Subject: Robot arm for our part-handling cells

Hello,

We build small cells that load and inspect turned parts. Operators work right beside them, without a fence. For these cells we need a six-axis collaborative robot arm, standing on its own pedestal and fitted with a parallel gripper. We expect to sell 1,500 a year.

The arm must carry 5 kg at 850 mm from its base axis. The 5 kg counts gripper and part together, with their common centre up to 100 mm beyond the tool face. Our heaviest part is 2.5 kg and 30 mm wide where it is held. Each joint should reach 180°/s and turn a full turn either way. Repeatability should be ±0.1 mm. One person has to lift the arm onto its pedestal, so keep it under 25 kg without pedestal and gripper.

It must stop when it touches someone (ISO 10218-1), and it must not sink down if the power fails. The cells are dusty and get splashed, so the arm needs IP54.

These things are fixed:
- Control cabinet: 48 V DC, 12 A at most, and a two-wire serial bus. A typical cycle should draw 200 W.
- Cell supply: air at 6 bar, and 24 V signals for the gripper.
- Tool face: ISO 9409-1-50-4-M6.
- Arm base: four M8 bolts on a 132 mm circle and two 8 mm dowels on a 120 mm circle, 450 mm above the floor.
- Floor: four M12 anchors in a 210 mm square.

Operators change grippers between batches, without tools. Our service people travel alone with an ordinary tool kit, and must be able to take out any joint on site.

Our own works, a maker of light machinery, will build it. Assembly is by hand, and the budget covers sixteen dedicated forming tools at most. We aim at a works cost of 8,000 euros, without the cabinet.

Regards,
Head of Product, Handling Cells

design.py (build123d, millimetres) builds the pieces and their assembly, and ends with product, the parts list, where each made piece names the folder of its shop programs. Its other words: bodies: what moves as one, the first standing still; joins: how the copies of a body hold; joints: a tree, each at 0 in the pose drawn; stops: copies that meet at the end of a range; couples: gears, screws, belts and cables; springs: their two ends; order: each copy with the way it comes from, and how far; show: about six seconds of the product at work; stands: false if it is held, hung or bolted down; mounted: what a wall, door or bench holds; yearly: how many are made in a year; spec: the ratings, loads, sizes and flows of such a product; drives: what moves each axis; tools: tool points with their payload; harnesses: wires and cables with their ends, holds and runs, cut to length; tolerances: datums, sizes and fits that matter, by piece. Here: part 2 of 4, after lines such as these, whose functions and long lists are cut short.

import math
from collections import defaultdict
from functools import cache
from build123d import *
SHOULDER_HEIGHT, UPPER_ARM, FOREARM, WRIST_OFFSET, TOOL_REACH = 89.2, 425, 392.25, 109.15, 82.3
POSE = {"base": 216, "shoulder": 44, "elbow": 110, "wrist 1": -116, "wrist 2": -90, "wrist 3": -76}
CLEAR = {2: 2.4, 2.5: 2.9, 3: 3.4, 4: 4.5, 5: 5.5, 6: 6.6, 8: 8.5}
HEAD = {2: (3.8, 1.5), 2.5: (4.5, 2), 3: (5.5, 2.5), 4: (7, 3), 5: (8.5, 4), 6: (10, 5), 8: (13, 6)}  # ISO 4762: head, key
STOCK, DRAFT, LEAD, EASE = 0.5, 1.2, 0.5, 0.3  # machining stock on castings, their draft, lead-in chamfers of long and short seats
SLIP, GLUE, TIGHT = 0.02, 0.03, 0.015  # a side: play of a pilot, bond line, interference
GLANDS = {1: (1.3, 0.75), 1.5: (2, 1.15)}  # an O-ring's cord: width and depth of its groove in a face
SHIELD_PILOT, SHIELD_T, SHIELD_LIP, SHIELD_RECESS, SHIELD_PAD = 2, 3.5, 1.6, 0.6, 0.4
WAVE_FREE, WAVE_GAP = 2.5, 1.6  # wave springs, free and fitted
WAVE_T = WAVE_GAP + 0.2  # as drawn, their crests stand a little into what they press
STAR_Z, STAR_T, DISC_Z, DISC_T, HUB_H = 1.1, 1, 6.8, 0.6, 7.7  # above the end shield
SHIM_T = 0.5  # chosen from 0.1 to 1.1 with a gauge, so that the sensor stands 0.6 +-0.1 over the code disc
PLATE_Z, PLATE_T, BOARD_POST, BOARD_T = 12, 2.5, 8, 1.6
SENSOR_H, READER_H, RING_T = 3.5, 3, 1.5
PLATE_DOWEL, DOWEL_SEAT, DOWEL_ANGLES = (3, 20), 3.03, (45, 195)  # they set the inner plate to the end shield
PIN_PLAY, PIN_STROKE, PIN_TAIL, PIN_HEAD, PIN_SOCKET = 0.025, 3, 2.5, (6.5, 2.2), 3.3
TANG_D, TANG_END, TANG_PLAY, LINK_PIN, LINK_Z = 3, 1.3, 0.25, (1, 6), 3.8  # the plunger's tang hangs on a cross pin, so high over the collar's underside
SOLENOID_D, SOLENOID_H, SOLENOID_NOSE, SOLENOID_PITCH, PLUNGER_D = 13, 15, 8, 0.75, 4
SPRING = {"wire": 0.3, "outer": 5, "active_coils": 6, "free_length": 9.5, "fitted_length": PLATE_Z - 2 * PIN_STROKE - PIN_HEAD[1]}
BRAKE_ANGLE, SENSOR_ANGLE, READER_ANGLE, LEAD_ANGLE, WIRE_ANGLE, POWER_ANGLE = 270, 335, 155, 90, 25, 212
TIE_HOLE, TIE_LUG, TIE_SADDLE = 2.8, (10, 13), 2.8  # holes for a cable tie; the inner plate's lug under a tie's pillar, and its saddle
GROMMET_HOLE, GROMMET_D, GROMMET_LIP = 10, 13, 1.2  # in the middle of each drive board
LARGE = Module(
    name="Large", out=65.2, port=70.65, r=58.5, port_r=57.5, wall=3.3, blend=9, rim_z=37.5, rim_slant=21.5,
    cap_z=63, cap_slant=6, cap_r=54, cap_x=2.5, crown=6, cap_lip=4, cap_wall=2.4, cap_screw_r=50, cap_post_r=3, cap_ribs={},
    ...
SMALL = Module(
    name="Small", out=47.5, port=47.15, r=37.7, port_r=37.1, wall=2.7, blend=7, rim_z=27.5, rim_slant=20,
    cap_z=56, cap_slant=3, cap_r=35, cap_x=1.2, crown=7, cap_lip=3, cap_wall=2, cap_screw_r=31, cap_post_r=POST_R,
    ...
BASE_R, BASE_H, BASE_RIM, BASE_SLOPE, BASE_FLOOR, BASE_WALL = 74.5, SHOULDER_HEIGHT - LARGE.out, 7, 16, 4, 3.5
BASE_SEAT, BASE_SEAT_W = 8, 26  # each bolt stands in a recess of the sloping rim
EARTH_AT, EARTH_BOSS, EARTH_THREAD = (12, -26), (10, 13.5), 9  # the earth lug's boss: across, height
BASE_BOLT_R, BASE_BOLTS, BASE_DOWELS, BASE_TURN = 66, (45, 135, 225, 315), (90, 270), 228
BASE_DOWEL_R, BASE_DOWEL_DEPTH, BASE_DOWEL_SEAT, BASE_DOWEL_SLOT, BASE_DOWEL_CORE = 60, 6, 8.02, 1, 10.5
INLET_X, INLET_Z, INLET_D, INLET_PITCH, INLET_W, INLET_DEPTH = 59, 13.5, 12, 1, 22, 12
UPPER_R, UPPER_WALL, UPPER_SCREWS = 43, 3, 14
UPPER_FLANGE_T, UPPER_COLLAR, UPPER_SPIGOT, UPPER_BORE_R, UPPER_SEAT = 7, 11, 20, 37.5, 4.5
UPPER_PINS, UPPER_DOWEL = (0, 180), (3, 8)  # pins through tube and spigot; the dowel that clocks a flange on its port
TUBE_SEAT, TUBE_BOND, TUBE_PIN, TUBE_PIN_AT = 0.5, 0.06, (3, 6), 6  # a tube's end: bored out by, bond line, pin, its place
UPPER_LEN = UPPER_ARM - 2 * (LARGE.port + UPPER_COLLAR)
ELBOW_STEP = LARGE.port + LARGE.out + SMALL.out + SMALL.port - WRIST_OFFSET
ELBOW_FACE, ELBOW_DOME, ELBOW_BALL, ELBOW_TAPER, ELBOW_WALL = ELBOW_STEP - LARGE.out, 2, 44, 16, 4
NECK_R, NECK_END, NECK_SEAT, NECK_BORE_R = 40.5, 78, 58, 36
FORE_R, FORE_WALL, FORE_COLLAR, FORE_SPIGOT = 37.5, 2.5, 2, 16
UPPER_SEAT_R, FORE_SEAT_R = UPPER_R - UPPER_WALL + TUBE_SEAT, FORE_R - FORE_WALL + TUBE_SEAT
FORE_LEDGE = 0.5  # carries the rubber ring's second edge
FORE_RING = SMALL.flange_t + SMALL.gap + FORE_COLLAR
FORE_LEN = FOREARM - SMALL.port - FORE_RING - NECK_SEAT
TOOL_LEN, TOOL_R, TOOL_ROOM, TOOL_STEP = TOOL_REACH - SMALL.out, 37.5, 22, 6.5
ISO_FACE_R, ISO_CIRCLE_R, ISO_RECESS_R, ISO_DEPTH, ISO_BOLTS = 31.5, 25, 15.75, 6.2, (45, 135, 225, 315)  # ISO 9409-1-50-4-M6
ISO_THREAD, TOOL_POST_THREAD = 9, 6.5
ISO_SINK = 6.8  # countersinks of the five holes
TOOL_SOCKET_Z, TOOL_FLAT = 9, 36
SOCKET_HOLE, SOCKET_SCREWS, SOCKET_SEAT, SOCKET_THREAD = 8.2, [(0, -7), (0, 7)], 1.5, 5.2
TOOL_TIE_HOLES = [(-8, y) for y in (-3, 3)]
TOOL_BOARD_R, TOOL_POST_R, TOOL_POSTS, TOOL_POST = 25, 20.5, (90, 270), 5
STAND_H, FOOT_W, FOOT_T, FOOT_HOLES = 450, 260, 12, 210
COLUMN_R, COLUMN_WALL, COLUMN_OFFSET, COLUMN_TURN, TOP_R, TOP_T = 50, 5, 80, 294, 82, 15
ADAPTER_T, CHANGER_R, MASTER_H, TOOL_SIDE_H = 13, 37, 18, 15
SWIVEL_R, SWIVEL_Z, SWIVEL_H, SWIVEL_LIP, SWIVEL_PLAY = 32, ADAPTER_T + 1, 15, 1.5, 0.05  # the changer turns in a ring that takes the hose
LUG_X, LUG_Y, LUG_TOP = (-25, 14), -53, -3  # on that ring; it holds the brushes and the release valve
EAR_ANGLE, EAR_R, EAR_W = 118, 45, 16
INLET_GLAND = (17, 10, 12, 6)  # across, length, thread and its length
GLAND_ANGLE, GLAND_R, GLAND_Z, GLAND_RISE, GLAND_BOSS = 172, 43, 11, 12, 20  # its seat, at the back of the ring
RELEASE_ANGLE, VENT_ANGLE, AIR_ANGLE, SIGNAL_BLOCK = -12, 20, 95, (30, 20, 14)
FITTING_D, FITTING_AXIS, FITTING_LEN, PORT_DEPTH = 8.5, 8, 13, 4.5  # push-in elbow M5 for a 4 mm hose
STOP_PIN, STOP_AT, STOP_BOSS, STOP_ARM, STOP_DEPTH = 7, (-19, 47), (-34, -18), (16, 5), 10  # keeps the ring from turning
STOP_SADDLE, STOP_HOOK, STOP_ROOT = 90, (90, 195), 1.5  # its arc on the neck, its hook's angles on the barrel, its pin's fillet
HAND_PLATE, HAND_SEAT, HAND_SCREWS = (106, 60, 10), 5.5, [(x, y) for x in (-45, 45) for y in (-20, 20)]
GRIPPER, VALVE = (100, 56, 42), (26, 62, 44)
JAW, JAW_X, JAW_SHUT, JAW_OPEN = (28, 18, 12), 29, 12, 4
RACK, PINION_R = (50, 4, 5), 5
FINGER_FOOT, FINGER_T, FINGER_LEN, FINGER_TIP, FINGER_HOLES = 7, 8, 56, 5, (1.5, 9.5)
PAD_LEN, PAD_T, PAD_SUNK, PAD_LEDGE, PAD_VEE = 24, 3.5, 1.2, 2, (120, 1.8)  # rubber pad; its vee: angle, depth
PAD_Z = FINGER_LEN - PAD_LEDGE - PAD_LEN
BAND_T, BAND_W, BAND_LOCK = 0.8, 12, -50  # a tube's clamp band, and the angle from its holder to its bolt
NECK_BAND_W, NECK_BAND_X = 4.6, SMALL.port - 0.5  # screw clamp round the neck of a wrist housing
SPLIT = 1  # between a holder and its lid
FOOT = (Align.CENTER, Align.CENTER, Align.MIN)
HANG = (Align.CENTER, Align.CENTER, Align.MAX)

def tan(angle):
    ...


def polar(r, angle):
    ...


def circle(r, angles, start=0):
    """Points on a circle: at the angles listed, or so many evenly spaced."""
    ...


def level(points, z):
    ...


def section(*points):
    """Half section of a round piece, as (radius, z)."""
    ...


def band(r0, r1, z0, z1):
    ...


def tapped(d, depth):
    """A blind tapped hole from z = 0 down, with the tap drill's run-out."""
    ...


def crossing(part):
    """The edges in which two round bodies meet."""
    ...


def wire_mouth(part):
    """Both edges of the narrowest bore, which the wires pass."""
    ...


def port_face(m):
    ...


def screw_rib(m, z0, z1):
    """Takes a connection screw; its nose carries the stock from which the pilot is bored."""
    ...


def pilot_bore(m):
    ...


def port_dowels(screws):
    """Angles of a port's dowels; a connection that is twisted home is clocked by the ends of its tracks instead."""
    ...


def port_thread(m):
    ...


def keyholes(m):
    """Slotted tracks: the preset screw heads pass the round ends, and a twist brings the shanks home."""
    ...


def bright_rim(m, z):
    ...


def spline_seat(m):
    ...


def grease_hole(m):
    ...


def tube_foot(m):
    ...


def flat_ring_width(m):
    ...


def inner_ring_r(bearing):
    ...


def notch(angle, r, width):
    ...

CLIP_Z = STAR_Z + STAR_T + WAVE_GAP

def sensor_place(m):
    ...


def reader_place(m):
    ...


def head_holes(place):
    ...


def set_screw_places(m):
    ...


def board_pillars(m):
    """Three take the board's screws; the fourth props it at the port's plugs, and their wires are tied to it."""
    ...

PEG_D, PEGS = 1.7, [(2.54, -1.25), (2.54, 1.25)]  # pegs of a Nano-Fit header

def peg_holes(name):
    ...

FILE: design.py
def board_notches(m):
    return [*((a, m.cap_screw_r, 11) for a in m.cap_screws), (BRAKE_ANGLE, m.pin_r, SOLENOID_D + 2),
            *((a, m.board_r + 1.5, 10) for a in (LEAD_ANGLE, WIRE_ANGLE)),
            *((a, m.board_r + 1, 7) for a in (SENSOR_ANGLE, READER_ANGLE))]


@cache
def make_drive_board(m):
    with BuildPart() as board:
        with BuildSketch():
            Circle(m.board_r)
            for slot in board_notches(m):
                add(notch(*slot), mode=Mode.SUBTRACT)
            Circle(GROMMET_HOLE / 2, mode=Mode.SUBTRACT)
            with Locations(peg_holes(m.name)):
                Circle(PEG_D / 2, mode=Mode.SUBTRACT)
            with Locations(circle(m.board_post_r, m.post_angles)):
                Circle(1.35, mode=Mode.SUBTRACT)
        extrude(amount=BOARD_T)
    return board.part


@cache
def make_wire_grommet(m):
    """Slit, so that it goes round the threaded wires; the board's hole then squeezes it onto them."""
    bore, neck, rim, top = m.bundle / 2 - 0.1, GROMMET_HOLE / 2 + 0.1, GROMMET_D / 2, BOARD_T + GROMMET_LIP
    with BuildPart() as grommet:
        revolve(section((bore, -GROMMET_LIP), (neck - LEAD, -GROMMET_LIP), (rim - LEAD, 0), (neck, 0), (neck, BOARD_T),
                        (rim, BOARD_T), (rim, top), (bore, top)), Axis.Z)
        fillet(wire_mouth(grommet), 0.8)
    return grommet.part


# ================================================================ base, tubes, elbow piece, tool flange
BASE_STAR = 180 / LARGE.screws  # the inlet lies between two screw ribs


def bolt_recesses(wall=0):
    """Level seats for the base bolts, sunk into the sloping rim; with a wall, the metal round them."""
    with BuildPart() as recesses:
        with BuildSketch(Plane.YZ):
            half, floor = BASE_SEAT_W / 2 + wall, BASE_SEAT - wall
            Polygon((-half, floor), (half, floor), (half + 2, BASE_H), (-half - 2, BASE_H), align=None)
        seat = extrude(amount=BASE_R + 1, mode=Mode.PRIVATE)
        with Locations([Rot(0, 0, a) for a in BASE_BOLTS]):
            add(seat)
        Cone(LARGE.port_r + 1.4 - 2 * wall, LARGE.port_r + 0.4 - 2 * wall, 2 * BASE_H, align=FOOT, mode=Mode.SUBTRACT)
    return recesses.part


@cache
def base_pockets():
    """Cored from below: the rim between its bosses, and the holes in them."""
    with BuildPart() as pockets:
        inner, outer = LARGE.port_r - 3, BASE_R - 4
        revolve(section((inner, -STOCK), (outer, -STOCK), (outer - 0.5, BASE_RIM - 2), (inner + 3, BASE_SLOPE - BASE_WALL),
                        (inner + 0.8, BASE_SLOPE - BASE_WALL)), Axis.Z)
        add(bolt_recesses(BASE_WALL), mode=Mode.SUBTRACT)
        with BuildSketch(Plane.XY.offset(-1)):
            with Locations((INLET_X + 5, 0)):
                Rectangle(30, INLET_W + 8)
        extrude(amount=BASE_SLOPE, taper=-3, mode=Mode.SUBTRACT)
        for points, depth in ((circle(BASE_BOLT_R, BASE_BOLTS), BASE_SEAT - 1.5), (circle(BASE_DOWEL_R, BASE_DOWELS), BASE_DOWEL_CORE)):
            with Locations(level(points, -STOCK)):
                Cone(7, 7.5, BASE_SLOPE, align=FOOT, mode=Mode.SUBTRACT)
                Cone(3.7, 3.7 - depth * tan(3), depth + STOCK, align=FOOT)
    return pockets.part


@cache
def base_casting():
    m, top = LARGE, BASE_H + STOCK
    inner = m.port_r - m.wall - 0.5
    with BuildPart() as room:
        revolve(section((0, BASE_FLOOR), (inner - 2, BASE_FLOOR), (inner - 0.8, BASE_FLOOR + 1.2), (inner, top), (0, top)), Axis.Z)
        with PolarLocations(0, m.screws, BASE_STAR):
            add(screw_rib(m, BASE_FLOOR - 1, top + 1), mode=Mode.SUBTRACT)
        with Locations(EARTH_AT):
            Cone(EARTH_BOSS[0] / 2 + 0.6, EARTH_BOSS[0] / 2, EARTH_BOSS[1], align=FOOT, mode=Mode.SUBTRACT)
        with Locations((*EARTH_AT, EARTH_BOSS[1])):
            Cone(1.1, 1.4, EARTH_THREAD + 1, align=HANG)
    with BuildPart() as casting:
        revolve(section((0, -STOCK), (BASE_R, -STOCK), (BASE_R - 0.2, BASE_RIM), (m.port_r + 1.5, BASE_SLOPE),
                        (m.port_r + 0.3, BASE_SLOPE + 1.5), (m.port_r, top), (0, top)), Axis.Z)
        add(bolt_recesses(), mode=Mode.SUBTRACT)
        with BuildSketch(Plane.XY.offset(top)):  # recess for the plug
            with Locations((INLET_X + 15, 0)):
                RectangleRounded(30, INLET_W + 2, 3)
        extrude(amount=-top - 1, taper=1.5, mode=Mode.SUBTRACT)
        with BuildSketch(Plane.XY.offset(-STOCK)):  # pad for the socket
            with Locations((INLET_X - 2, 0)):
                Rectangle(6, INLET_W - 4)
        extrude(amount=BASE_H - 1, taper=1.5)
        add(room.part, mode=Mode.SUBTRACT)
        add(base_pockets(), mode=Mode.SUBTRACT)
    return casting.part


@cache
def make_base_plate():
    m = LARGE
    with BuildPart() as base:
        add(base_casting())
        split(bisect_by=Plane.XY)
        split(bisect_by=Plane.XY.offset(BASE_H), keep=Keep.BOTTOM)
        with Locations((0, 0, BASE_H)):
            add(pilot_bore(m), mode=Mode.SUBTRACT)
            with Locations(circle(m.screw_r, m.screws, BASE_STAR)):
                add(tapped(m.screw, port_thread(m)), mode=Mode.SUBTRACT)
            with Locations(circle(BASE_BOLT_R, BASE_BOLTS)):
                Hole(CLEAR[8] / 2, BASE_H)
        with Locations((*EARTH_AT, EARTH_BOSS[1])):
            add(tapped(4, EARTH_THREAD), mode=Mode.SUBTRACT)
        hole, slot = circle(BASE_DOWEL_R, BASE_DOWELS)
        with BuildSketch():  # one dowel locates, the other only clocks
            with Locations(hole):
                Circle(BASE_DOWEL_SEAT / 2)
            with Locations(slot):
                SlotCenterToCenter(BASE_DOWEL_SLOT, BASE_DOWEL_SEAT, rotation=90)
        extrude(amount=BASE_DOWEL_DEPTH, mode=Mode.SUBTRACT)
        with Locations(Pos(INLET_X, 0, INLET_Z) * Rot(0, 90, 0)):
            Cylinder(10, 5, align=FOOT, mode=Mode.SUBTRACT)
            Hole(INLET_D / 2, 9)
    return base.part


def upper_pin_places(z):
    return [Pos(0, 0, z) * Rot(0, 0, a) * Rot(0, 90, 0) for a in UPPER_PINS]


def tube_seat(bore, spigot, z, inward):
    """Bored into the end of an extruded tube at z, for a bonded spigot."""
    r, depth = bore + TUBE_SEAT, inward * (spigot + 1)
    return section((0, z), (r + LEAD, z), (r, z + inward * LEAD), (r, z + depth), (0, z + depth))


@cache
def make_upper_flange():
    """z = 0 is the face on the housing's port."""
    m, spigot, plug = LARGE, LARGE.pilot_r - SLIP, UPPER_SEAT_R - TUBE_BOND
    end = UPPER_COLLAR + UPPER_SPIGOT
    with BuildPart() as flange:
        revolve(section((UPPER_BORE_R + 2, -m.pilot_h), (spigot - LEAD, -m.pilot_h), (spigot, LEAD - m.pilot_h), (spigot, 0),
                        (m.port_r, 0), (m.port_r, UPPER_FLANGE_T - 1), (m.port_r - 1, UPPER_FLANGE_T), (UPPER_R, UPPER_FLANGE_T),
                        (UPPER_R, UPPER_COLLAR), (plug, UPPER_COLLAR), (plug, end - 1), (plug - LEAD, end), (UPPER_BORE_R, end),
                        (UPPER_BORE_R, 2 - m.pilot_h)), Axis.Z)
        root = flange.edges().filter_by(GeomType.CIRCLE).filter_by_position(Axis.Z, UPPER_FLANGE_T, UPPER_FLANGE_T)
        fillet(root.sort_by(SortBy.RADIUS)[0], 3)
        with Locations(level(circle(m.screw_r, UPPER_SCREWS), UPPER_SEAT)):
            Cylinder(3.75, UPPER_FLANGE_T, align=FOOT, mode=Mode.SUBTRACT)
            Cylinder(CLEAR[4] / 2, UPPER_SEAT, align=HANG, mode=Mode.SUBTRACT)
        with Locations(circle(m.screw_r, port_dowels(UPPER_SCREWS))):
            Cylinder(UPPER_DOWEL[0] / 2, UPPER_DOWEL[1] / 2 + 0.6, align=FOOT, mode=Mode.SUBTRACT)
        with Locations(upper_pin_places(UPPER_COLLAR + TUBE_PIN_AT)):
            Cylinder(TUBE_PIN[0] / 2, UPPER_R, align=FOOT, mode=Mode.SUBTRACT)
    return flange.part


@cache
def make_upper_tube():
    with BuildPart() as tube:
        revolve(band(UPPER_R - UPPER_WALL, UPPER_R, 0, UPPER_LEN), Axis.Z)
        for z, inward in ((0, 1), (UPPER_LEN, -1)):
            revolve(tube_seat(UPPER_R - UPPER_WALL, UPPER_SPIGOT, z, inward), Axis.Z, mode=Mode.SUBTRACT)
            with Locations(upper_pin_places(z + inward * TUBE_PIN_AT)):
                Cylinder(TUBE_PIN[0] / 2, 2 * UPPER_R, align=FOOT, mode=Mode.SUBTRACT)
    return tube.part


def dome(wall, top, lean=0):
    """The elbow piece's body: a collar, a cone and a ball end, all `wall` inside the skin."""
    r, collar = ELBOW_BALL - wall, LARGE.port_r - wall
    x, z = polar(r, -ELBOW_TAPER)
    knee = ELBOW_DOME + z + (collar - x) / tan(ELBOW_TAPER)
    with BuildPart() as part:
        with BuildSketch(Plane.XZ.rotated((0, 0, 180))) as half:
            with BuildLine():
                Polyline((0, ELBOW_DOME - r), (0, top), (collar + (top - knee) * tan(lean), top), (collar, knee), (x, ELBOW_DOME + z))
                CenterArc((0, ELBOW_DOME), r, -90, 90 - ELBOW_TAPER)
            make_face()
            fillet(half.vertices().sort_by_distance((collar, knee))[0], 50 - wall)
        revolve(axis=Axis.Z)
    return part.part


@cache
def elbow_skin():
    """z is the elbow's axis, x the forearm's."""
    with BuildPart() as skin:
        add(dome(0, ELBOW_FACE + STOCK))
        with Locations(Rot(0, 90, 0)):
            Cylinder(NECK_R, NECK_END, align=FOOT)
        fillet(crossing(skin), 8)
    return skin.part


@cache
def elbow_room():
    m = LARGE
    with BuildPart() as room:
        add(dome(ELBOW_WALL, ELBOW_FACE + 1, 1.5), rotation=(0, 0, 180))
        with PolarLocations(0, m.screws, BASE_STAR):
            add(screw_rib(m, -5, ELBOW_FACE + 2), mode=Mode.SUBTRACT)
    return room.part


@cache
def neck_room():
    with BuildPart() as room:
        with Locations(Pos(5, 0, 0) * Rot(0, 90, 0)):
            Cone(NECK_BORE_R - 0.8, NECK_BORE_R + 0.9, NECK_END - 4, align=FOOT)
    return room.part


@cache
def make_elbow_piece():
    m = LARGE
    with BuildPart() as elbow:
        add(elbow_skin())
        add(elbow_room(), mode=Mode.SUBTRACT)
        add(neck_room(), mode=Mode.SUBTRACT)
        split(bisect_by=Plane.XY.offset(ELBOW_FACE), keep=Keep.BOTTOM)
        with Locations((0, 0, ELBOW_FACE)):
            add(pilot_bore(m), mode=Mode.SUBTRACT)
            with Locations(circle(m.screw_r, m.screws, BASE_STAR)):
                add(tapped(m.screw, port_thread(m)), mode=Mode.SUBTRACT)
        with Locations(Pos(NECK_SEAT, 0, 0) * Rot(0, 90, 0)):
            Cylinder(FORE_R + TUBE_BOND, NECK_END, align=FOOT, mode=Mode.SUBTRACT)
        with Locations((NECK_SEAT + 2 * TUBE_PIN_AT, 0, 0)):
            Cylinder(TUBE_PIN[0] / 2, NECK_END, align=HANG, mode=Mode.SUBTRACT)
    return elbow.part


FORE_PINS = ((2 * TUBE_PIN_AT, 1), (FORE_LEN - TUBE_PIN_AT, -1))  # along the tube, side


@cache
def make_forearm_tube():
    with BuildPart() as tube:
        revolve(section((FORE_R - FORE_WALL, 0), (FORE_R - LEAD, 0), (FORE_R, 1), (FORE_R, FORE_LEN),
                        (FORE_R - FORE_WALL, FORE_LEN)), Axis.Z)
        revolve(tube_seat(FORE_R - FORE_WALL, FORE_SPIGOT, FORE_LEN, -1), Axis.Z, mode=Mode.SUBTRACT)
        with Locations([Pos(0, 0, z) * Rot(0, 90 * side, 0) for z, side in FORE_PINS]):
            Cylinder(TUBE_PIN[0] / 2, 2 * FORE_R, align=FOOT, mode=Mode.SUBTRACT)
    return tube.part


@cache
def make_forearm_ring():
    """Joins the forearm to the port of wrist 1 as an output flange would; z = 0 is the face on that port."""
    m, spigot, plug = SMALL, SMALL.pilot_r - SLIP, FORE_SEAT_R - TUBE_BOND
    neck, step, back, end = m.screw_r - 4.5, m.band_r, m.flange_t + m.gap, FORE_RING + FORE_SPIGOT
    with BuildPart() as ring:
        revolve(section((neck - 3, -m.pilot_h), (spigot - LEAD, -m.pilot_h), (spigot, LEAD - m.pilot_h), (spigot, 0),
                        *bright_rim(m, 0)[:2], (m.port_r, m.bright), (step, m.bright), (step, m.flange_t), (neck, m.flange_t),
                        (neck, back - FORE_LEDGE), (step, back - FORE_LEDGE), (step, back),
                        (FORE_R, back), (FORE_R, FORE_RING), (plug, FORE_RING), (plug, end - 1), (plug - LEAD, end),
                        (plug - 3.5, end), (plug - 3.5, FORE_RING + 3), (neck - 3, FORE_RING + 3), (neck - 4, FORE_RING + 2),
                        (neck - 4, 1 - m.pilot_h)), Axis.Z)
        extrude(keyholes(m), m.flange_t, dir=(0, 0, 1), mode=Mode.SUBTRACT)
        with Locations(circle(m.screw_r, m.screws, m.twist)):
            Cylinder(m.keyhole / 2, m.pilot_h, align=HANG, mode=Mode.SUBTRACT)
        with Locations(Pos(0, 0, FORE_RING + TUBE_PIN_AT) * Rot(0, 90, 0)):
            Cylinder(TUBE_PIN[0] / 2, 2 * FORE_R, align=FOOT, mode=Mode.SUBTRACT)
    return ring.part


@cache
def make_tool_flange():
    """z = 0 is the ISO 9409-1-50-4-M6 face, z points into the tool, x to the dowel hole and the socket."""
    m, back = SMALL, -TOOL_LEN
    with BuildPart() as flange:
        revolve(section((0, back + TOOL_ROOM), (m.pilot_r, back + TOOL_ROOM), (m.pilot_r, back + EASE), (m.pilot_r + EASE, back),
                        (TOOL_R - 0.4, back), (TOOL_R, back + 0.4), (TOOL_R, -TOOL_STEP - 2), (TOOL_R - 2, -TOOL_STEP), (ISO_FACE_R, -TOOL_STEP),
                        (ISO_FACE_R, -0.8), (ISO_FACE_R - 0.8, 0), (ISO_RECESS_R + LEAD, 0), (ISO_RECESS_R, -LEAD),
                        (ISO_RECESS_R, -ISO_DEPTH), (0, -ISO_DEPTH)), Axis.Z)
        with Locations(circle(ISO_CIRCLE_R, ISO_BOLTS)):
            add(tapped(6, ISO_THREAD), mode=Mode.SUBTRACT)
        with Locations((ISO_CIRCLE_R, 0)):
            Hole(3, ISO_DEPTH + 0.6)
        with Locations(circle(ISO_CIRCLE_R, (0, *ISO_BOLTS))):
            Cone(0, ISO_SINK / 2, ISO_SINK / 2, align=HANG, mode=Mode.SUBTRACT)
        with Locations(Pos(0, 0, back) * Rot(180, 0, 0)):
            with Locations(circle(m.screw_r, m.screws, 180 / m.screws)):
                add(tapped(m.screw, port_thread(m)), mode=Mode.SUBTRACT)
            with Locations(level(circle(TOOL_POST_R, TOOL_POSTS), -TOOL_ROOM)):
                add(tapped(2.5, TOOL_POST_THREAD), mode=Mode.SUBTRACT)
        with Locations(Pos(TOOL_FLAT, 0, back + TOOL_SOCKET_Z) * Rot(0, 90, 0)):
            Box(12, 40, 5, align=FOOT, mode=Mode.SUBTRACT)
            Hole(SOCKET_HOLE / 2, 12)
            with Locations(SOCKET_SCREWS):
                add(tapped(2, SOCKET_THREAD), mode=Mode.SUBTRACT)
    return flange.part


@cache
def make_tool_board():
    with BuildPart() as board:
        with BuildSketch():
            Circle(TOOL_BOARD_R)
            with Locations(circle(TOOL_POST_R, TOOL_POSTS)):
                Circle(1.35, mode=Mode.SUBTRACT)
            with Locations(TOOL_TIE_HOLES):
                Circle(TIE_HOLE / 2, mode=Mode.SUBTRACT)
            with Locations(peg_holes("Tool")):
                Circle(PEG_D / 2, mode=Mode.SUBTRACT)
        extrude(amount=BOARD_T)
    return board.part


@cache
def make_tool_socket():
    """Eight-pin M8 socket with its dust cap, and an oblong foot that two screws draw onto its own seal."""
    with BuildPart() as socket:
        with BuildSketch():
            SlotOverall(20, 10, rotation=90)
        extrude(amount=3.5)
        Cylinder(4, 7, align=HANG)
        Cylinder(4.5, 9, align=FOOT)
        fillet(socket.edges().sort_by(Axis.Z)[-1], 2)
        with Locations(level(SOCKET_SCREWS, 3.5)):
            CounterBoreHole(CLEAR[2] / 2, 2.1, 3.5 - SOCKET_SEAT, 3.5)
    return socket.part


@cache
def make_base_socket():
    with BuildPart() as socket:
        with BuildSketch():
            RegularPolygon(8, 6, major_radius=False)
        extrude(amount=3)
        Cylinder(INLET_D / 2, 7, align=HANG)
        Cylinder(INLET_D / 2 - 1, INLET_DEPTH, align=HANG)  # the potted back, which the leads leave
        Cylinder(INLET_D / 2, 12, align=FOOT)
    return socket.part


PLUG_AXIS, PLUG_TAIL = 24, 26


@cache
def make_base_plug():
    """Angled M12 power plug; the cable leaves toward -y."""
    with BuildPart() as plug:
        Cylinder(9, PLUG_AXIS + 9, align=FOOT)
        fillet(plug.edges().sort_by(Axis.Z)[-1], 2)
        with Locations(Pos(0, 0, PLUG_AXIS) * Rot(90, 0, 0)):
            Cone(6.8, 6, PLUG_TAIL, align=FOOT)
        extrude(Pos(0, 0, PLUG_AXIS) * Rot(90, 0, 0) * hexagon(15, PLUG_TAIL - 10), 7)  # gland nut
        Cylinder(INLET_D / 2, 9.5, align=FOOT, mode=Mode.SUBTRACT)
    return plug.part


# ================================================================ pedestal
COLUMN_LEN = STAND_H - FOOT_T - TOP_T


@cache
def make_pedestal_foot():
    with BuildPart() as foot:
        with BuildSketch():
            RectangleRounded(FOOT_W, FOOT_W, 20)
            with GridLocations(FOOT_HOLES, FOOT_HOLES, 2, 2):
                Circle(7, mode=Mode.SUBTRACT)
            Circle(15, mode=Mode.SUBTRACT)  # vent
        extrude(amount=FOOT_T)
    return foot.part


@cache
def make_pedestal_column():
    with BuildPart() as column:
        revolve(band(COLUMN_R - COLUMN_WALL, COLUMN_R, 0, COLUMN_LEN), Axis.Z)
    return column.part


@cache
def make_pedestal_top():
    """In the base plate's frame; the column stands under the other end."""
    with BuildPart() as top:
        with BuildSketch():
            SlotCenterPoint(polar(COLUMN_OFFSET / 2, COLUMN_TURN - BASE_TURN), (0, 0), 2 * TOP_R)
            with Locations(circle(BASE_BOLT_R, BASE_BOLTS) + circle(BASE_DOWEL_R, BASE_DOWELS)):
                Circle(4, mode=Mode.SUBTRACT)
        extrude(amount=TOP_T)
    return top.part


# ================================================================ hand, in the tool flange's frame
@cache
def make_tool_adapter():
    spigot = ISO_RECESS_R - SLIP
    with BuildPart() as adapter:
        revolve(section((10, -5), (spigot - LEAD, -5), (spigot, LEAD - 5), (spigot, 0), (ISO_FACE_R, 0), (ISO_FACE_R, ADAPTER_T),
                        (ISO_RECESS_R + LEAD, ADAPTER_T), (ISO_RECESS_R, ADAPTER_T - LEAD), (ISO_RECESS_R, ADAPTER_T - 4),
                        (10, ADAPTER_T - 4)), Axis.Z)
        with Locations(level(circle(ISO_CIRCLE_R, ISO_BOLTS), ADAPTER_T)):
            Hole(CLEAR[6] / 2, ADAPTER_T)
        with Locations((ISO_CIRCLE_R, 0, ADAPTER_T)):
            Hole(3, ADAPTER_T)
    return adapter.part


def side_port(angle, z):
    """On the changer's rim; its z points outward, its x clockwise."""
    return Rot(0, 0, angle) * Pos(CHANGER_R, 0, z) * Rot(0, 90, 0) * Rot(0, 0, -90)


CHANGER_PORT, MASTER_SEAT = CHANGER_R + 14, 9.5
RELEASE_PORT, VENT_PORT = (side_port(a, SWIVEL_Z + SWIVEL_H / 2) for a in (RELEASE_ANGLE, VENT_ANGLE))
AIR_PORT, VALVE_PORT = side_port(AIR_ANGLE, TOOL_SIDE_H / 2), Pos(10, -18, 0) * Rot(0, 0, 90) * Rot(180, 0, 0)
GLAND_PORT = Rot(0, 0, GLAND_ANGLE) * Pos(GLAND_R, 0, GLAND_Z) * Rot(0, 90 + GLAND_RISE, 0)


@cache
def make_changer_master():
    spigot, lip, top = ISO_RECESS_R - SLIP, SWIVEL_R + SWIVEL_LIP, SWIVEL_Z - ADAPTER_T - SWIVEL_PLAY
    foot = top + SWIVEL_H + 2 * SWIVEL_PLAY
    with BuildPart() as master:
        revolve(section((0, -3), (spigot, -3), (spigot, 0), (lip, 0), (lip, top), (SWIVEL_R, top), (SWIVEL_R, foot), (CHANGER_R, foot),
                        (CHANGER_R, MASTER_H - 0.6), (CHANGER_R - 0.6, MASTER_H), (14, MASTER_H), (14, MASTER_H + 9),
                        (0, MASTER_H + 9)), Axis.Z)
        with Locations(level(circle(ISO_CIRCLE_R, ISO_BOLTS), MASTER_H)):
            CounterBoreHole(CLEAR[6] / 2, 5.5, MASTER_H - MASTER_SEAT, MASTER_H)
        with Locations((ISO_CIRCLE_R, 0, 0)):
            Cylinder(3.02, 7, align=FOOT, mode=Mode.SUBTRACT)
    return master.part


@cache
def changer_lug():
    with BuildPart() as lug:
        with Locations((LUG_X[0], LUG_Y, LUG_TOP)):
            Box(LUG_X[1] - LUG_X[0], -LUG_Y - 26, SWIVEL_Z + SWIVEL_H - LUG_TOP, align=Align.MIN)
        chamfer(lug.edges().filter_by(Axis.Z).group_by(Axis.Y)[0], 2)
        revolve(band(0, SWIVEL_R + SWIVEL_LIP + LEAD, LUG_TOP, SWIVEL_Z + SWIVEL_H), Axis.Z, mode=Mode.SUBTRACT)
    return lug.part


@cache
def gland_boss():
    with BuildPart() as boss:
        with BuildSketch(Plane.YZ.rotated((0, 0, GLAND_ANGLE)).offset(SWIVEL_R + SWIVEL_LIP + LEAD)):
            with Locations((0, GLAND_Z)):
                RectangleRounded(GLAND_BOSS, GLAND_BOSS, 4)
        extrude(amount=GLAND_BOSS)
        split(bisect_by=Plane(GLAND_PORT), keep=Keep.BOTTOM)
    return boss.part


@cache
def make_changer_ring():
    """Stays with the housing of wrist 3, and passes air and signals to the changer through sealed grooves and slip rings."""
    bore, foot, (x, y) = SWIVEL_R + SWIVEL_PLAY, SWIVEL_Z + SWIVEL_H, STOP_AT
    with BuildPart() as ring:
        revolve(section((bore, SWIVEL_Z), (CHANGER_R - 1, SWIVEL_Z), (CHANGER_R, SWIVEL_Z + 1), (CHANGER_R, foot - 0.6),
                        (CHANGER_R - 0.6, foot), (bore, foot)), Axis.Z)
        ear = section((CHANGER_R - 3, SWIVEL_Z), (EAR_R, SWIVEL_Z), (EAR_R, SWIVEL_Z + 4), (CHANGER_R + 2, foot), (CHANGER_R - 3, foot))
        extrude(Rot(0, 0, EAR_ANGLE) * ear, EAR_W / 2, both=True)
        add([changer_lug(), gland_boss()])
        with BuildSketch(Plane.XY.offset(LUG_TOP)):
            with Locations((x, -y)):
                SlotCenterToCenter(1.5, STOP_PIN + 0.4, rotation=math.degrees(math.atan2(-y, x)))
        extrude(amount=STOP_DEPTH + 2, mode=Mode.SUBTRACT)
        with Locations(GLAND_PORT):
            Cylinder(INLET_GLAND[2] / 2, INLET_GLAND[3] + LEAD, align=HANG, mode=Mode.SUBTRACT)
        with Locations(RELEASE_PORT, VENT_PORT):
            Hole(2.5, PORT_DEPTH)
    return ring.part

@cache
def make_changer_tool_side():
    with BuildPart() as side:
        with BuildSketch(Plane.XY.offset(LEAD)):
            with Locations((0, SIGNAL_BLOCK[1] / 2 - CHANGER_PORT)):
                RectangleRounded(*SIGNAL_BLOCK[:2], 2.5)
        extrude(amount=SIGNAL_BLOCK[2])
        revolve(section((14.02, 0), (CHANGER_R - 0.6, 0), (CHANGER_R, 0.6), (CHANGER_R, TOOL_SIDE_H), (14.02, TOOL_SIDE_H)), Axis.Z)
        with Locations(level(circle(ISO_CIRCLE_R, ISO_BOLTS), TOOL_SIDE_H)):
            Hole(2.5, 13)
        with Locations(AIR_PORT):
            Hole(2.5, PORT_DEPTH)
    return side.part


@cache
def make_hose_gland():
    across, length, d, depth = INLET_GLAND
    with BuildPart() as gland_body:
        revolve(shank(d, depth), Axis.Z)
        extrude(hexagon(across - 2, 0), 3)
        revolve(section((0, 3), (across / 2, 3), (across / 2, length - 1), (across / 2 - 1, length), (0, length)), Axis.Z)
    return gland_body.part


@cache
def make_elbow_fitting():
    """The hose leaves along x."""
    with BuildPart() as fitting:
        Cylinder(FITTING_D / 2 - 0.5, FITTING_AXIS + FITTING_D / 2 + 1, align=FOOT)
        chamfer(fitting.edges().sort_by(Axis.Z)[-1], 0.6)
        revolve(shank(5, 4), Axis.Z)
        extrude(hexagon(8, 0), 3)
        with Locations(Pos(0, 0, FITTING_AXIS) * Rot(0, 90, 0)):
            Cylinder(FITTING_D / 2, FITTING_LEN - 2, align=FOOT)
            Cylinder(FITTING_D / 2 - 1, FITTING_LEN, align=FOOT)  # release collet
    return fitting.part


@cache
def make_rotation_stop():
    """In the frame of wrist 3: a saddle on its neck, a foot that hooks round its barrel, and a pin that stands in the slot of the changer's lug."""
    (x, y), (low, high), (width, thick) = STOP_AT, STOP_BOSS, STOP_ARM
    edge, root = NECK_BAND_X + NECK_BAND_W / 2, NECK_BAND_X - NECK_BAND_W / 2 - LEAD
    with BuildPart() as stop:
        with BuildSketch():
            with Locations((edge, SMALL.port_r)):
                Rectangle(width, thick, align=(Align.MAX, Align.MIN))
        saddle = revolve(axis=Axis.X, revolution_arc=STOP_SADDLE, mode=Mode.PRIVATE)
        add(saddle, rotation=(-STOP_SADDLE / 2, 0, 0))
        with BuildSketch(Plane.XZ.offset(-SMALL.r)):
            Polygon((x, low), (0, low), (root, -width / 2), (root, width / 2), (edge - width, width / 2), (0, high), (x, high), align=None)
        extrude(amount=-thick)
        revolve(Rot(0, 0, STOP_HOOK[0]) * band(SMALL.r, SMALL.r + thick, low, high), Axis.Z, STOP_HOOK[1] - STOP_HOOK[0])
        with BuildSketch(Plane.XY.offset(low)):
            SlotCenterPoint((x, y - STOP_ROOT), STOP_AT, STOP_PIN + 2 * (STOP_ROOT + LEAD))
        extrude(amount=high - low)
        with Locations((x, y, low)):
            Cylinder(STOP_PIN / 2, TOOL_REACH + LUG_TOP + STOP_DEPTH + low, align=HANG)
        fillet(stop.edges(Select.LAST).sort_by(Axis.Z)[-1], STOP_ROOT)
        chamfer(stop.edges().sort_by(Axis.Z)[0], LEAD)
    return stop.part


@cache
def neck_lock(angle):
    """A small screw through two trunnions draws the band on a wrist's neck tight."""
    lock = Rot(0, 0, angle) * Pos(SMALL.port_r + 2, 0, 0)
    with BuildPart() as trunnions:
        with Locations([lock * Pos(0, y, 0) for y in (-6, 6)]):
            Cylinder(NECK_BAND_W / 2, NECK_BAND_W)
        with Locations(lock * Pos(0.3, -8.1, 0) * Rot(90, 0, 0)):
            add(make_cap_screw(2.5, 16))
    return trunnions.part


@cache
def make_stop_strap():
    """Runs round the neck and over the rotation stop's saddle, which lies toward x. Its screw draws it to 200 N at 0.1 N m."""
    r, back = SMALL.port_r, SMALL.port_r + STOP_ARM[1]
    lands = STOP_SADDLE / 2 + math.degrees(math.acos(r / back))
    with BuildPart() as strap:
        with BuildSketch():
            with BuildLine():
                over, under = CenterArc((0, 0), back, -STOP_SADDLE / 2, STOP_SADDLE), CenterArc((0, 0), r, lands, 360 - 2 * lands)
                Line(over @ 1, under @ 0)
                Line(under @ 1, over @ 0)
            inside = make_face()
            offset(amount=BAND_T / 2)
            add(inside, mode=Mode.SUBTRACT)
        extrude(amount=NECK_BAND_W / 2, both=True)
        add(neck_lock(180))
    return strap.part


@cache
def make_hand_plate():
    with BuildPart() as plate:
        with BuildSketch():
            RectangleRounded(*HAND_PLATE[:2], 5)
        extrude(amount=HAND_PLATE[2])
        with Locations(level(HAND_SCREWS, HAND_PLATE[2])):
            CounterBoreHole(CLEAR[5] / 2, 5, HAND_SEAT)
        with Locations([Pos(x, y, 0) * Rot(180, 0, 0) for x, y in circle(ISO_CIRCLE_R, ISO_BOLTS)]):
            CounterBoreHole(CLEAR[5] / 2, 5, HAND_SEAT)
    return plate.part


VALVE_SCREWS = [(-20, 22), (20, 22)]
THROTTLES = [Pos(x, -GRIPPER[1] / 2, -18) * Rot(90, 0, 0) for x in (24, -8)]


def jaw_section(play=0):
    with BuildSketch(Plane.YZ) as sketch:
        with Locations((0, 1 - JAW[2] / 2)):
            Rectangle(JAW[1] + 2 * play, JAW[2] + 2 * play)
        with Locations((0, 3.5 - JAW[2])):
            Rectangle(JAW[1] + 8 + 2 * play, 5 + 2 * play)
    return sketch.sketch


@cache
def make_gripper_body():
    """z = 0 is the face that the jaws stand out of."""
    with BuildPart() as body:
        Box(*GRIPPER, align=HANG)
        with Locations((-GRIPPER[0] / 2 - 10, 0, -4)):  # cylinder end cover
            Box(20, GRIPPER[1], GRIPPER[2] - 4, align=HANG)
        chamfer(body.edges().filter_by(Axis.X), 1.5)
        for side in (1, -1):
            extrude(Pos(side * (JAW_X - JAW_SHUT - JAW[0] / 2), 0, 0) * jaw_section(0.03), JAW[0] + JAW_SHUT + JAW_OPEN,
                    dir=(side, 0, 0), mode=Mode.SUBTRACT)
        with Locations((0, 0, 1.03 - JAW[2])):
            Box(GRIPPER[0] - 4, JAW[1] + 0.06, RACK[2] + 0.06, align=HANG, mode=Mode.SUBTRACT)
            Cylinder(2.02, 3 * RACK[2] + 0.06, align=HANG, mode=Mode.SUBTRACT)
        with Locations(level(HAND_SCREWS, -GRIPPER[2])):
            Cylinder(2.5, 13, align=FOOT, mode=Mode.SUBTRACT)
        with Locations([Pos(GRIPPER[0] / 2, y, z - GRIPPER[2]) * Rot(0, 90, 0) for y, z in VALVE_SCREWS]):
            Hole(2, 8)
        with Locations(THROTTLES):
            Hole(2.5, 5)
    return body.part


@cache
def make_throttle():
    """Sets the speed of the jaws, one for each way."""
    with BuildPart() as throttle:
        revolve(shank(5, 4), Axis.Z)
        Cylinder(5, 7, align=FOOT)
        extrude(hexagon(8, 7), 3)
        Cylinder(2.5, 14, align=FOOT)
    return throttle.part


@cache
def make_gripper_jaw():
    with BuildPart() as jaw:
        extrude(jaw_section(), JAW[0] / 2, both=True)
        with Locations(((JAW[0] - RACK[0]) / 2, PINION_R + RACK[1] / 2, 1 - JAW[2])):
            Box(*RACK, align=HANG)
        with Locations([(x, 0, 1) for x in FINGER_HOLES]):
            Hole(2, 8)
    return jaw.part


@cache
def make_gripper_pinion():
    with BuildPart() as pinion:
        Cylinder(PINION_R - 0.1, RACK[2], align=HANG)
        Cylinder(2, 3 * RACK[2], align=HANG)
    return pinion.part


def finger_outline():
    inner, outer = -JAW[0] / 2, JAW[0] / 2
    with BuildSketch(Plane.XZ) as side:
        Polygon((inner, 0), (outer, 0), (outer, FINGER_FOOT), (inner + FINGER_T, FINGER_FOOT),
                (inner + FINGER_T, FINGER_LEN - 20), (inner + FINGER_TIP, FINGER_LEN), (inner, FINGER_LEN), align=None)
        fillet(side.vertices().group_by(Axis.Y)[1].sort_by(Axis.X)[0], 3.5)
    return side.sketch


@cache
def make_gripper_finger():
    with BuildPart() as finger:
        extrude(finger_outline(), JAW[1] / 2, both=True)
        with Locations((-JAW[0] / 2, 0, PAD_Z)):  # the ledge at the tip takes the pad's shear
            Box(2 * PAD_SUNK, JAW[1], PAD_LEN, align=FOOT, mode=Mode.SUBTRACT)
        with Locations([(x, 0, FINGER_FOOT) for x in FINGER_HOLES]):
            Hole(CLEAR[4] / 2, FINGER_FOOT)
    return finger.part


@cache
def make_finger_pad():
    """x = 0 is the bonded face; the vee keeps a round stem from swivelling."""
    half, mouth = JAW[1] / 2, PAD_VEE[1] * tan(PAD_VEE[0] / 2)
    with BuildPart() as pad:
        with BuildSketch():
            Polygon((0, -half), (0, half), (-PAD_T, half), (-PAD_T, mouth), (PAD_VEE[1] - PAD_T, 0), (-PAD_T, -mouth), (-PAD_T, -half), align=None)
        extrude(amount=PAD_LEN)
    return pad.part


@cache
def make_valve_box():
    """x = 0 is the face on the gripper's end."""
    with BuildPart() as box:
        Box(*VALVE, align=(Align.MIN, Align.CENTER, Align.MIN))
        fillet(box.edges().filter_by(Axis.X), 4)
        chamfer(box.faces().sort_by(Axis.X)[-1].edges(), 1.5)
        with Locations([Pos(VALVE[0], y, z) * Rot(0, 90, 0) for y, z in VALVE_SCREWS]):
            CounterBoreHole(CLEAR[4] / 2, 4, VALVE[0] - 14)
        with Locations(VALVE_PORT):
            Hole(2.5, PORT_DEPTH)
    return box.part


# ================================================================ holders of the cable guide; z is the tube's axis, x points to the eye
@cache
def make_tube_strap(r):
    """A bolt through two trunnions draws the band tight."""
    lock = Rot(0, 0, BAND_LOCK) * Pos(r + 3.6, 0, 0)
    with BuildPart() as strap:
        revolve(band(r, r + BAND_T, -BAND_W / 2, BAND_W / 2), Axis.Z)
        with Locations([lock * Pos(0, y, 0) for y in (-9, 9)]):
            Cylinder(4, BAND_W)
        with Locations(lock * Pos(0.5, -12.5, 0) * Rot(90, 0, 0)):
            add(make_cap_screw(4, 28))
    return strap.part


@cache
def make_neck_strap():
    with BuildPart() as strap:
        revolve(band(SMALL.port_r, SMALL.port_r + BAND_T / 2, -NECK_BAND_W / 2, NECK_BAND_W / 2), Axis.Z)
        add(neck_lock(BAND_LOCK))
    return strap.part


def shell(h, side, corner):
    """Half of an eye, with a rib at either rim: the holder's at side -1, the lid's at side 1."""
    with BuildPart() as half:
        for size, z0, z1 in ((h.half - h.knuckle_r / 3, -0.5, 0.5), (h.half, -0.5, -0.3), (h.half, 0.3, 0.5)):
            with BuildSketch(Plane.XY.offset(z0 * h.width)):
                RectangleRounded(2 * size, 2 * h.half, corner)
            extrude(amount=(z1 - z0) * h.width)
        Cylinder(h.d / 2, h.width, mode=Mode.SUBTRACT)
        fillet([e for e in half.edges().filter_by(GeomType.CIRCLE) if math.isclose(e.radius, h.d / 2)], h.knuckle_r / 2)
        split(bisect_by=Plane.YZ.offset(side * SPLIT / 2), keep=Keep.TOP if side > 0 else Keep.BOTTOM)
    return half.part


def hinge(h):
    return Pos(0, h.half + h.knuckle_r / 2, 0)


@cache
def make_holder(h):
    """Saddle, post and the eye's lower half, with the hinge's outer knuckles and its pin, and the nose that the latch catches."""
    k, low, high = h.knuckle_r, -h.width / 2 - 2, max(h.width / 2 + 2, h.band_z + h.band_w / 2)
    with BuildPart() as holder:
        with BuildSketch(Plane.XY.offset(low)):
            with Locations((h.r, 0)):
                RectangleRounded(3 * k + 2, h.d, k / 2)
        extrude(amount=high - low)
        with Locations(Pos(h.r, 0, 0) * Rot(0, 90, 0)):
            Cone(h.width / 2 + 1, h.width / 2 - 2, h.reach - h.r - h.d / 2, align=FOOT)
        with Locations(h.eye):
            Cylinder(h.d / 2 + k / 2, 4 * h.width, mode=Mode.SUBTRACT)
            add(shell(h, -1, h.half / 2))
            with Locations(hinge(h)):
                Cylinder(k, h.width)
                Cylinder(k + EASE, h.width / 2, mode=Mode.SUBTRACT)
                Cylinder(k / 2, h.width)
        with BuildSketch(Plane(h.eye)):
            Polygon((-2 * k, -h.half), (-2 * k, -h.half - k / 4), (-k, -h.half), align=None)
        extrude(amount=h.width / 6, both=True)
        Cylinder(h.r, 4 * h.width, mode=Mode.SUBTRACT)
        with Locations((0, 0, h.band_z)):
            Cylinder(h.r + (BAND_T / 2 if h.band_z else BAND_T), h.band_w, mode=Mode.SUBTRACT)
    return holder.part


@cache
def make_holder_lid(h):
    """In the eye's frame. Its latch has a window for the holder's nose, and a tip that a finger lifts."""
    k, inner = h.knuckle_r, -h.half
    outer = inner - k / 2
    with BuildPart() as lid:
        add(shell(h, 1, h.half / 3))
        with Locations(hinge(h)):
            Cylinder(k + EASE, h.width, mode=Mode.SUBTRACT)
            Cylinder(k, h.width / 2)
            Box(2 * k, k, h.width / 2, align=(Align.MIN, Align.MAX, Align.CENTER))
            Cylinder(k / 2 + SLIP, h.width, mode=Mode.SUBTRACT)
        with BuildSketch():
            Polygon((3.5 * k, inner), (-3 * k, inner), (-4 * k, outer), (-4 * k, outer - k / 2), (-3 * k, outer), (3 * k, outer), align=None)
        extrude(amount=h.width / 3, both=True)
        with Locations((-2 * k, inner, 0)):
            Box(1.3 * k, k, h.width / 3 + LEAD, align=(Align.MIN, Align.MAX, Align.CENTER), mode=Mode.SUBTRACT)
    return lid.part


# ================================================================ standard parts
def shank(d, length):
    return section((0, 0), (d / 2, 0), (d / 2, 0.12 * d - length), (0.38 * d, -length), (0, -length))


def hexagon(across, z):
    with BuildSketch(Plane.XY.offset(z)) as sketch:
        RegularPolygon(across / 2, 6, major_radius=False)
    return sketch.sketch


@cache
def make_cap_screw(d, length):
    with BuildPart() as screw:
        revolve(shank(d, length), Axis.Z)
        Cylinder(HEAD[d][0] / 2, d, align=FOOT)
        extrude(hexagon(HEAD[d][1], d), -0.55 * d, mode=Mode.SUBTRACT)
    return screw.part


@cache
def make_hex_screw(m):
    with BuildPart() as screw:
        revolve(shank(m.screw, m.screw_len - m.washer[1]), Axis.Z)
        Cylinder(m.washer[0] / 2, m.washer[1], align=FOOT)
        extrude(hexagon(m.hex_af, m.washer[1]), m.hex_h)
    return screw.part


@cache
def make_button_screw():
    with BuildPart() as screw:
        revolve(shank(3, 8), Axis.Z)
        revolve(section((0, 0), (2.85, 0), (2.85, 0.25), (2.6, 0.66), (1.3, 1.65), (0, 1.65)), Axis.Z)
        extrude(hexagon(2, 1.65), -1, mode=Mode.SUBTRACT)
    return screw.part


@cache
def make_pan_screw(length):
    """ISO 14583 M3, with a T10 socket."""
    with BuildPart() as screw:
        revolve(shank(3, length), Axis.Z)
        Cylinder(2.8, 2.4, align=FOOT)
        fillet(screw.edges().sort_by(Axis.Z)[-1], 1.2)
        with BuildSketch(Plane.XY.offset(2.4)):
            Circle(1.4)
            with PolarLocations(1.6, 6):
                Circle(0.58, mode=Mode.SUBTRACT)
        extrude(amount=-1.2, mode=Mode.SUBTRACT)
    return screw.part


EARTH_WASHER = (4.3, 8, 0.5)  # DIN 6798 A


@cache
def make_sleeve(bore, outside, length):
    with BuildPart() as sleeve:
        revolve(band(bore / 2, outside / 2, 0, length), Axis.Z)
    return sleeve.part


@cache
def make_o_ring(bore, cord):
    with BuildPart() as ring:
        Torus((bore + cord) / 2, cord / 2)
    return ring.part


@cache
def make_set_screw(d, length):
    with BuildPart() as screw:
        revolve(shank(d, length), Axis.Z)
        extrude(hexagon({2: 0.9, 3: 1.5}[d], 0), -d / 2, mode=Mode.SUBTRACT)
    return screw.part


PILLARS = {3: (PLATE_Z, 5, 8, 7), 2.5: (BOARD_POST, 4, 4, 6)}  # thread: height, across flats, stud, depth of the hole


@cache
def make_pillar(d):
    height, across, stud, depth = PILLARS[d]
    with BuildPart() as pillar:
        revolve(shank(d, stud), Axis.Z)
        extrude(hexagon(across, 0), height)
        with Locations((0, 0, height)):
            Hole(d / 2, depth)
    return pillar.part


@cache
def make_dowel(d, length):
    with BuildPart() as dowel:
        Cylinder(d / 2, length, align=FOOT)
        chamfer(dowel.edges().filter_by(GeomType.CIRCLE), d / 10)
    return dowel.part


@cache
def make_bearing_ring(bearing, outer, flange=None):
    """The balls are drawn as a ridge on the inner ring, which runs in the outer ring's groove."""
    seat, r, width, ridge = bearing[outer] / 2, inner_ring_r(bearing) + 0.05 * outer, bearing[2], min((bearing[1] - bearing[0]) / 6, 1.5)
    with BuildPart() as ring:
        revolve(section((seat, 0), (r, 0), (r, width / 2 - 1), (r + ridge, width / 2), (r, width / 2 + 1), (r, width), (seat, width)), Axis.Z)
        chamfer(ring.edges().filter_by(GeomType.CIRCLE).group_by(SortBy.RADIUS)[-1 if outer else 0], 0.3 if outer else 0.15)
        if flange:
            revolve(band(seat - LEAD, seat + flange[0], width - flange[1], width), Axis.Z)
    return ring.part


TIE_MOUNT, TIE_MOUNT_X, TIE_MOUNT_Z = (12.5, 12.5, 4), 24, 50  # its size, its places in base and elbow piece, and in the upper tube
MOUNT_WIRES = TIE_MOUNT[2] + LARGE.bundle / 2


@cache
def make_tie_mount():
    with BuildPart() as mount:
        Box(*TIE_MOUNT[:2], 1.2, align=FOOT)
        Box(7, 4, TIE_MOUNT[2], align=FOOT)
        with Locations((0, 0, 1.2)):
            Box(3.4, 4, 1.6, align=FOOT, mode=Mode.SUBTRACT)
    return mount.part


@cache
def make_lip_seal(bore, outside, width):
    r0, r1 = bore / 2, outside / 2
    with BuildPart() as seal:
        revolve(section((r1, 0), (r1, width - LEAD), (r1 - EASE, width), (r0 + 0.8, width), (r0, 1), (r0, 0.5), (r0 + 0.7, 0.5), (r0 + 1.4, width - 0.8),
                        (r1 - 1, width - 0.8), (r1 - 1, 0)), Axis.Z)
    return seal.part


AXES = list(POSE)
SIZES = [LARGE] * 3 + [SMALL] * 3
LINKS = ["stand", "turret", "upper arm", "forearm", "wrist yoke", "wrist head", "hand"]
WRIST_STEP = SMALL.out + SMALL.port

BASE = Pos(0, 0, STAND_H) * Rot(0, 0, BASE_TURN)
COLUMN = Pos(*polar(COLUMN_OFFSET, COLUMN_TURN), 0)
J1 = Pos(0, 0, STAND_H + SHOULDER_HEIGHT) * Rot(0, 0, POSE["base"])
J2 = J1 * port_face(LARGE) * Pos(0, 0, LARGE.out) * Rot(0, 0, 180 + POSE["shoulder"])
J3 = J2 * Pos(UPPER_ARM, 0, 0) * Rot(0, 0, 180)
ELBOW = J2 * Pos(UPPER_ARM, 0, -ELBOW_STEP) * Rot(0, 0, POSE["elbow"])
J4 = ELBOW * Pos(FOREARM, 0, 0) * Rot(0, 180, 0)
J5 = J4 * Pos(0, 0, -WRIST_STEP) * Rot(0, 0, POSE["wrist 1"]) * Rot(0, -90, 0)
J6 = J5 * Pos(0, 0, -WRIST_STEP) * Rot(0, 0, POSE["wrist 2"]) * Rot(0, -90, 0)
TOOL = J6 * Pos(0, 0, -TOOL_REACH) * Rot(0, 0, POSE["wrist 3"]) * Rot(180, 0, 0)
SWIVEL = J6 * Pos(0, 0, -TOOL_REACH) * Rot(180, 0, 0)
TOOL_BACK = TOOL * Pos(0, 0, -TOOL_LEN) * Rot(180, 0, 0)
FRAMES = [J1, J2, J3, J4, J5, J6]
MATES = [BASE * Pos(0, 0, BASE_H) * Rot(0, 0, BASE_STAR), J1 * port_face(LARGE),  # the faces that the output flanges sit on
         ELBOW * Pos(0, 0, ELBOW_FACE) * Rot(0, 0, BASE_STAR), J5 * port_face(SMALL), J6 * port_face(SMALL),
         TOOL_BACK * Rot(0, 0, 180 / SMALL.screws)]
OVER = Rot(180, 0, 0)

places, bodies, joins = defaultdict(list), defaultdict(list), []


def at(frame, x=0, y=0, z=0):
    return [round(v, 4) for v in (frame * Pos(x, y, z)).position]


def way(frame, x=0, y=0, z=1):
    return [round(v, 6) for v in ((frame * Pos(x, y, z)).position - frame.position).normalized()]


def up(z):
    return Pos(0, 0, z)


def fit(piece, body, *locations):
    """Notes where copies of a piece sit and what they move with, and gives their names."""
    names = [f"{piece}-{len(places[piece]) + k + 1}" for k in range(len(locations))]
    places[piece] += locations
    bodies[body] += names
    return names


def pattern(frame, points, z, turn=Pos()):
    return [frame * Pos(x, y, z) * turn for x, y in points]


def join(these, those, how):
    joins.extend([a, b, how] for a in these for b in those)


def put(names, side=None, travel=150, **more):
    return {"put": names, **({"from": side, "travel": travel} if side else {}), **more}


def twist_on(group, mate, m, flange_moves):
    """A connection is pushed over its preset screws and twisted home."""
    sign = 1 if flange_moves else -1
    return put([f"@{group}"], way(mate, z=sign), 12, turn={"at": at(mate), "axis": way(mate), "angle": -sign * m.twist})


def beside_tube(screws, port):
    """The screws of a tube flange come in from the side, half from each."""
    half = len(screws) // 2
    return [put(some, path=[[30 * v for v in way(port)], [250 * v for v in way(port, 0, side, 0)]])
            for some, side in ((screws[:half], 1), (screws[half:], -1))]


def copies(piece, shape):
    return [place * shape for place in places[piece]]


def fit_stand():
    foot = fit("Pedestal foot", "stand", COLUMN)
    column = fit("Pedestal column", "stand", COLUMN * up(FOOT_T))
    top = fit("Pedestal top", "stand", BASE * up(-TOP_T))
    dowels = fit("Base dowel", "stand", *pattern(BASE, circle(BASE_DOWEL_R, BASE_DOWELS), -11))
    base = fit("Base plate", "stand", BASE)
    bolts = fit("Base bolt", "stand", *pattern(BASE, circle(BASE_BOLT_R, BASE_BOLTS), BASE_SEAT))
    socket = fit("Base socket", "stand", INLET)
    plug = fit("Base plug", "stand", INLET * up(3))
    join(column, foot + top, "weld")  # MAG fillets
    join(dowels, top, "press")
    mount = fit("Tie mount", "stand", BASE * Pos(TIE_MOUNT_X, 0, BASE_FLOOR))
    join(mount, base, "glue")
    washer, earth = fit("Earth washer", "stand", EARTH), fit("Earth screw", "stand", EARTH * up(EARTH_WASHER[2]))
    z = [0, 0, 1]
    return [put(foot), put(column, z), put(top, z), put(dowels, z), put(base, z), put(bolts, z),
            put(socket, way(INLET)), put(mount, z), put(washer, z), put(earth, z), put(plug, way(INLET))]


def fit_module(k, housing_name):
    """Joint k: gives the group in which it is built, the step that presets the screws for its output flange, and those that follow the twist.

    The sliding ring stays pushed back until those screws are tight; then it is drawn onto the flange, and the rubber ring stretched over it.
    """
    m, frame, name = SIZES[k], FRAMES[k], AXES[k]
    case, output = (LINKS[k + 1], LINKS[k]) if k < 2 else (LINKS[k], LINKS[k + 1])
    rotor, catch, turning, deck = f"{name} rotor", f"{name} brake pin", MATES[k] * up(m.out), frame * up(m.deck)
    rear, front = way(frame), way(frame, z=-1)

    def own(piece, body, *locations):
        return fit(f"{m.name} {piece}", body, *locations)

    def o_ring(piece, body, size, z, inward):
        return own(piece, body, frame * up(z + inward * (GLANDS[size[1]][1] - size[1] / 2)))

    housing = fit(housing_name, case, frame)
    gear_ring, flange_ring = o_ring("gear O-ring", case, m.gear_ring, m.shoulder, 1), o_ring("flange O-ring", output, m.flange_ring, m.gear_z, -1)
    seal = own("shaft seal", case, frame * up(m.seal_z))
    outer = own("shaft bearing outer", case, frame * up(m.front_z), frame * up(m.rear_z))
    inner = own("shaft bearing inner", rotor, frame * up(m.front_z), frame * up(m.rear_z))
    retainer, stator = own("bearing snap ring", case, frame * up(m.hub_z)), own("stator", case, frame)
    shaft = own("wave generator", rotor, frame)
    gear = (own("flexspline", case, frame) + own("output bearing outer", case, frame)
            + own("output bearing inner", output, turning) + own("circular spline", output, turning))
    gear_screws = own("gear screw", case, *pattern(frame, circle(m.gear_screw_r, m.gear_screws), m.gear_z + m.spline_h, OVER))
    inner_seal = own("tube seal", rotor, frame * up(m.gear_z + 1))
    hub, magnets = own("rotor hub", rotor, frame), own("magnet ring", rotor, frame)
    preload = own("bearing wave washer", case, deck * up(-SHIELD_LIP - WAVE_GAP))
    shield = own("end shield", case, frame)
    pillars = fit("Plate pillar", case, *pattern(frame, circle(m.post_r, m.post_angles), m.deck))
    dowels = fit("Plate dowel", case, *pattern(frame, circle(m.pin_r, DOWEL_ANGLES), m.plate_top - PLATE_DOWEL[1]))
    brake_hub, star = own("brake hub", rotor, deck), own("brake disc", f"{name} brake disc", deck * up(STAR_Z))
    wave, clip = own("brake wave washer", rotor, deck * up(CLIP_Z - WAVE_T)), own("snap ring", rotor, deck * up(CLIP_Z))
    disc = own("encoder disc", rotor, deck * up(DISC_Z))
    flange, tube = own("output flange", output, turning), own("wire tube", output, turning * up(tube_foot(m)))
    flange_screws = own("spline screw", output, *pattern(turning, circle(m.spline_screw_r, m.spline_screws), spline_seat(m), OVER))
    plug = fit("Grease plug", output, *pattern(turning, [grease_hole(m)], 0.3 - m.out, OVER))
    brake = frame * Pos(*polar(m.pin_r, BRAKE_ANGLE), 0)
    plate = own("inner plate", case, frame * up(m.plate_z))
    steady = frame * up(m.plate_top - m.tube_bearing[2])
    tube_outer, tube_inner = own("tube bearing outer", case, steady), own("tube bearing inner", output, steady)
    solenoid = fit("Brake solenoid", case, brake * up(m.plate_top))
    plunger = fit("Solenoid plunger", catch, brake * up(m.plate_top))
    pin = own("brake pin", catch, brake * up(m.deck + PIN_STROKE))
    link = fit("Plunger pin", catch, brake * Pos(-LINK_PIN[1] / 2, 0, m.deck + PIN_STROKE + LINK_Z) * Rot(0, 90, 0))
    spring = fit("Brake spring", case, brake * up(m.plate_z - SPRING["fitted_length"]))
    shim = fit("Encoder shim", case, frame * sensor_place(m) * up(m.plate_z - SHIM_T))
    sensor = fit("Encoder sensor", case, frame * sensor_place(m) * up(m.plate_z - SHIM_T - SENSOR_H))
    reader = fit("Encoder reader", case, frame * reader_place(m) * up(m.plate_top))
    head_screws = fit("Board screw", case, *pattern(frame, head_holes(sensor_place(m)), m.plate_top),
                      *pattern(frame, head_holes(reader_place(m)), m.plate_top + READER_H))
    ring_hub, ring = own("encoder hub", output, frame * up(m.plate_top)), own("encoder ring", output, frame * up(m.ring_z))
    set_screws = fit("Hub set screw", output, *(frame * up(m.plate_top) * place for place in set_screw_places(m)))
    posts = fit("Board pillar", case, *pattern(frame, board_pillars(m), m.plate_top))
    board = own("drive board", case, frame * up(m.board_z))
    board_screws = fit("Board screw", case, *pattern(frame, circle(m.board_post_r, m.post_angles), m.board_z + BOARD_T))
    grommet = fit(f"{'Large' if k < 2 else 'Small'} wire grommet", case, frame * up(m.board_z))
    sliding = own("sliding ring", case, frame * up(m.flange_t - m.out))
    flat = own("flat ring", case, frame * up(m.mouth - flat_ring_width(m)))
    preset = own("connection screw", output, *pattern(MATES[k], circle(m.screw_r, m.screws), m.flange_t))

    # glue is epoxy or retaining compound, but on the grease plug a thread sealant that lets it be unscrewed
    for these, those in ((stator, housing), (magnets, hub), (hub, shaft), (disc, brake_hub), (tube, flange), (ring, ring_hub), (plug, flange)):
        join(these, those, "glue")
    for these, those in ((seal + outer[:1] + sliding, housing), (inner + inner_seal + brake_hub, shaft), (link, pin),
                         (dowels, shield), (tube_outer, plate), (grommet, board), (flat, sliding)):  # a rubber ring holds by its stretch
        join(these, those, "press")
    # A sleeve backs the front bearing's inner ring while the shaft is pressed through it. Grease keeps the O-rings in their grooves.
    steps = [put(housing), put(seal, front), put(outer[:1] + inner[:1], rear), put(retainer, rear), put(stator, rear),
             put(gear_ring, front), put(gear + shaft, front), put(gear_screws, front), put(inner_seal, front),
             {"group": rotor, "steps": [put(hub), put(magnets, front)]}, put([f"@{rotor}"], rear),
             put(outer[1:] + inner[1:], rear), put(preload, rear),
             {"group": f"{name} shield", "steps": [put(shield), put(dowels, rear)]}, put([f"@{name} shield"], rear), put(pillars, rear),
             put(brake_hub, rear), put(star, rear), put(wave, rear), put(clip, rear), put(disc, rear), put(sliding, front),
             {"group": f"{name} flange", "steps": [put(flange), put(tube, rear), put(plug, front), put(flange_ring, rear)]},
             put([f"@{name} flange"], front), put(flange_screws, front),
             {"group": f"{name} plate", "steps": [put(plate), put(tube_outer + tube_inner, rear), put(solenoid + plunger, rear), put(spring, front),
                                                  put(pin, front), put(link, way(frame, -1, 0, 0), 40), put(shim, front), put(sensor, front),
                                                  put(reader, rear), put(head_screws, rear)]},
             put([f"@{name} plate"], rear),
             put(fit("Plate screw", case, *pattern(frame, circle(m.post_r, m.post_angles), m.plate_top)), rear),
             {"group": f"{name} ring", "steps": [put(ring_hub), put(ring, rear)]}, put([f"@{name} ring"], rear),
             *(put([screw], way(frame * place), 70) for screw, place in zip(set_screws, set_screw_places(m))),
             put(posts, rear), put(board, rear), put(board_screws, rear)]
    return {"group": f"{name} module", "steps": steps}, put(preset, way(MATES[k]), 20), [put(ring, in_place="opened") for ring in (flat, grommet)]
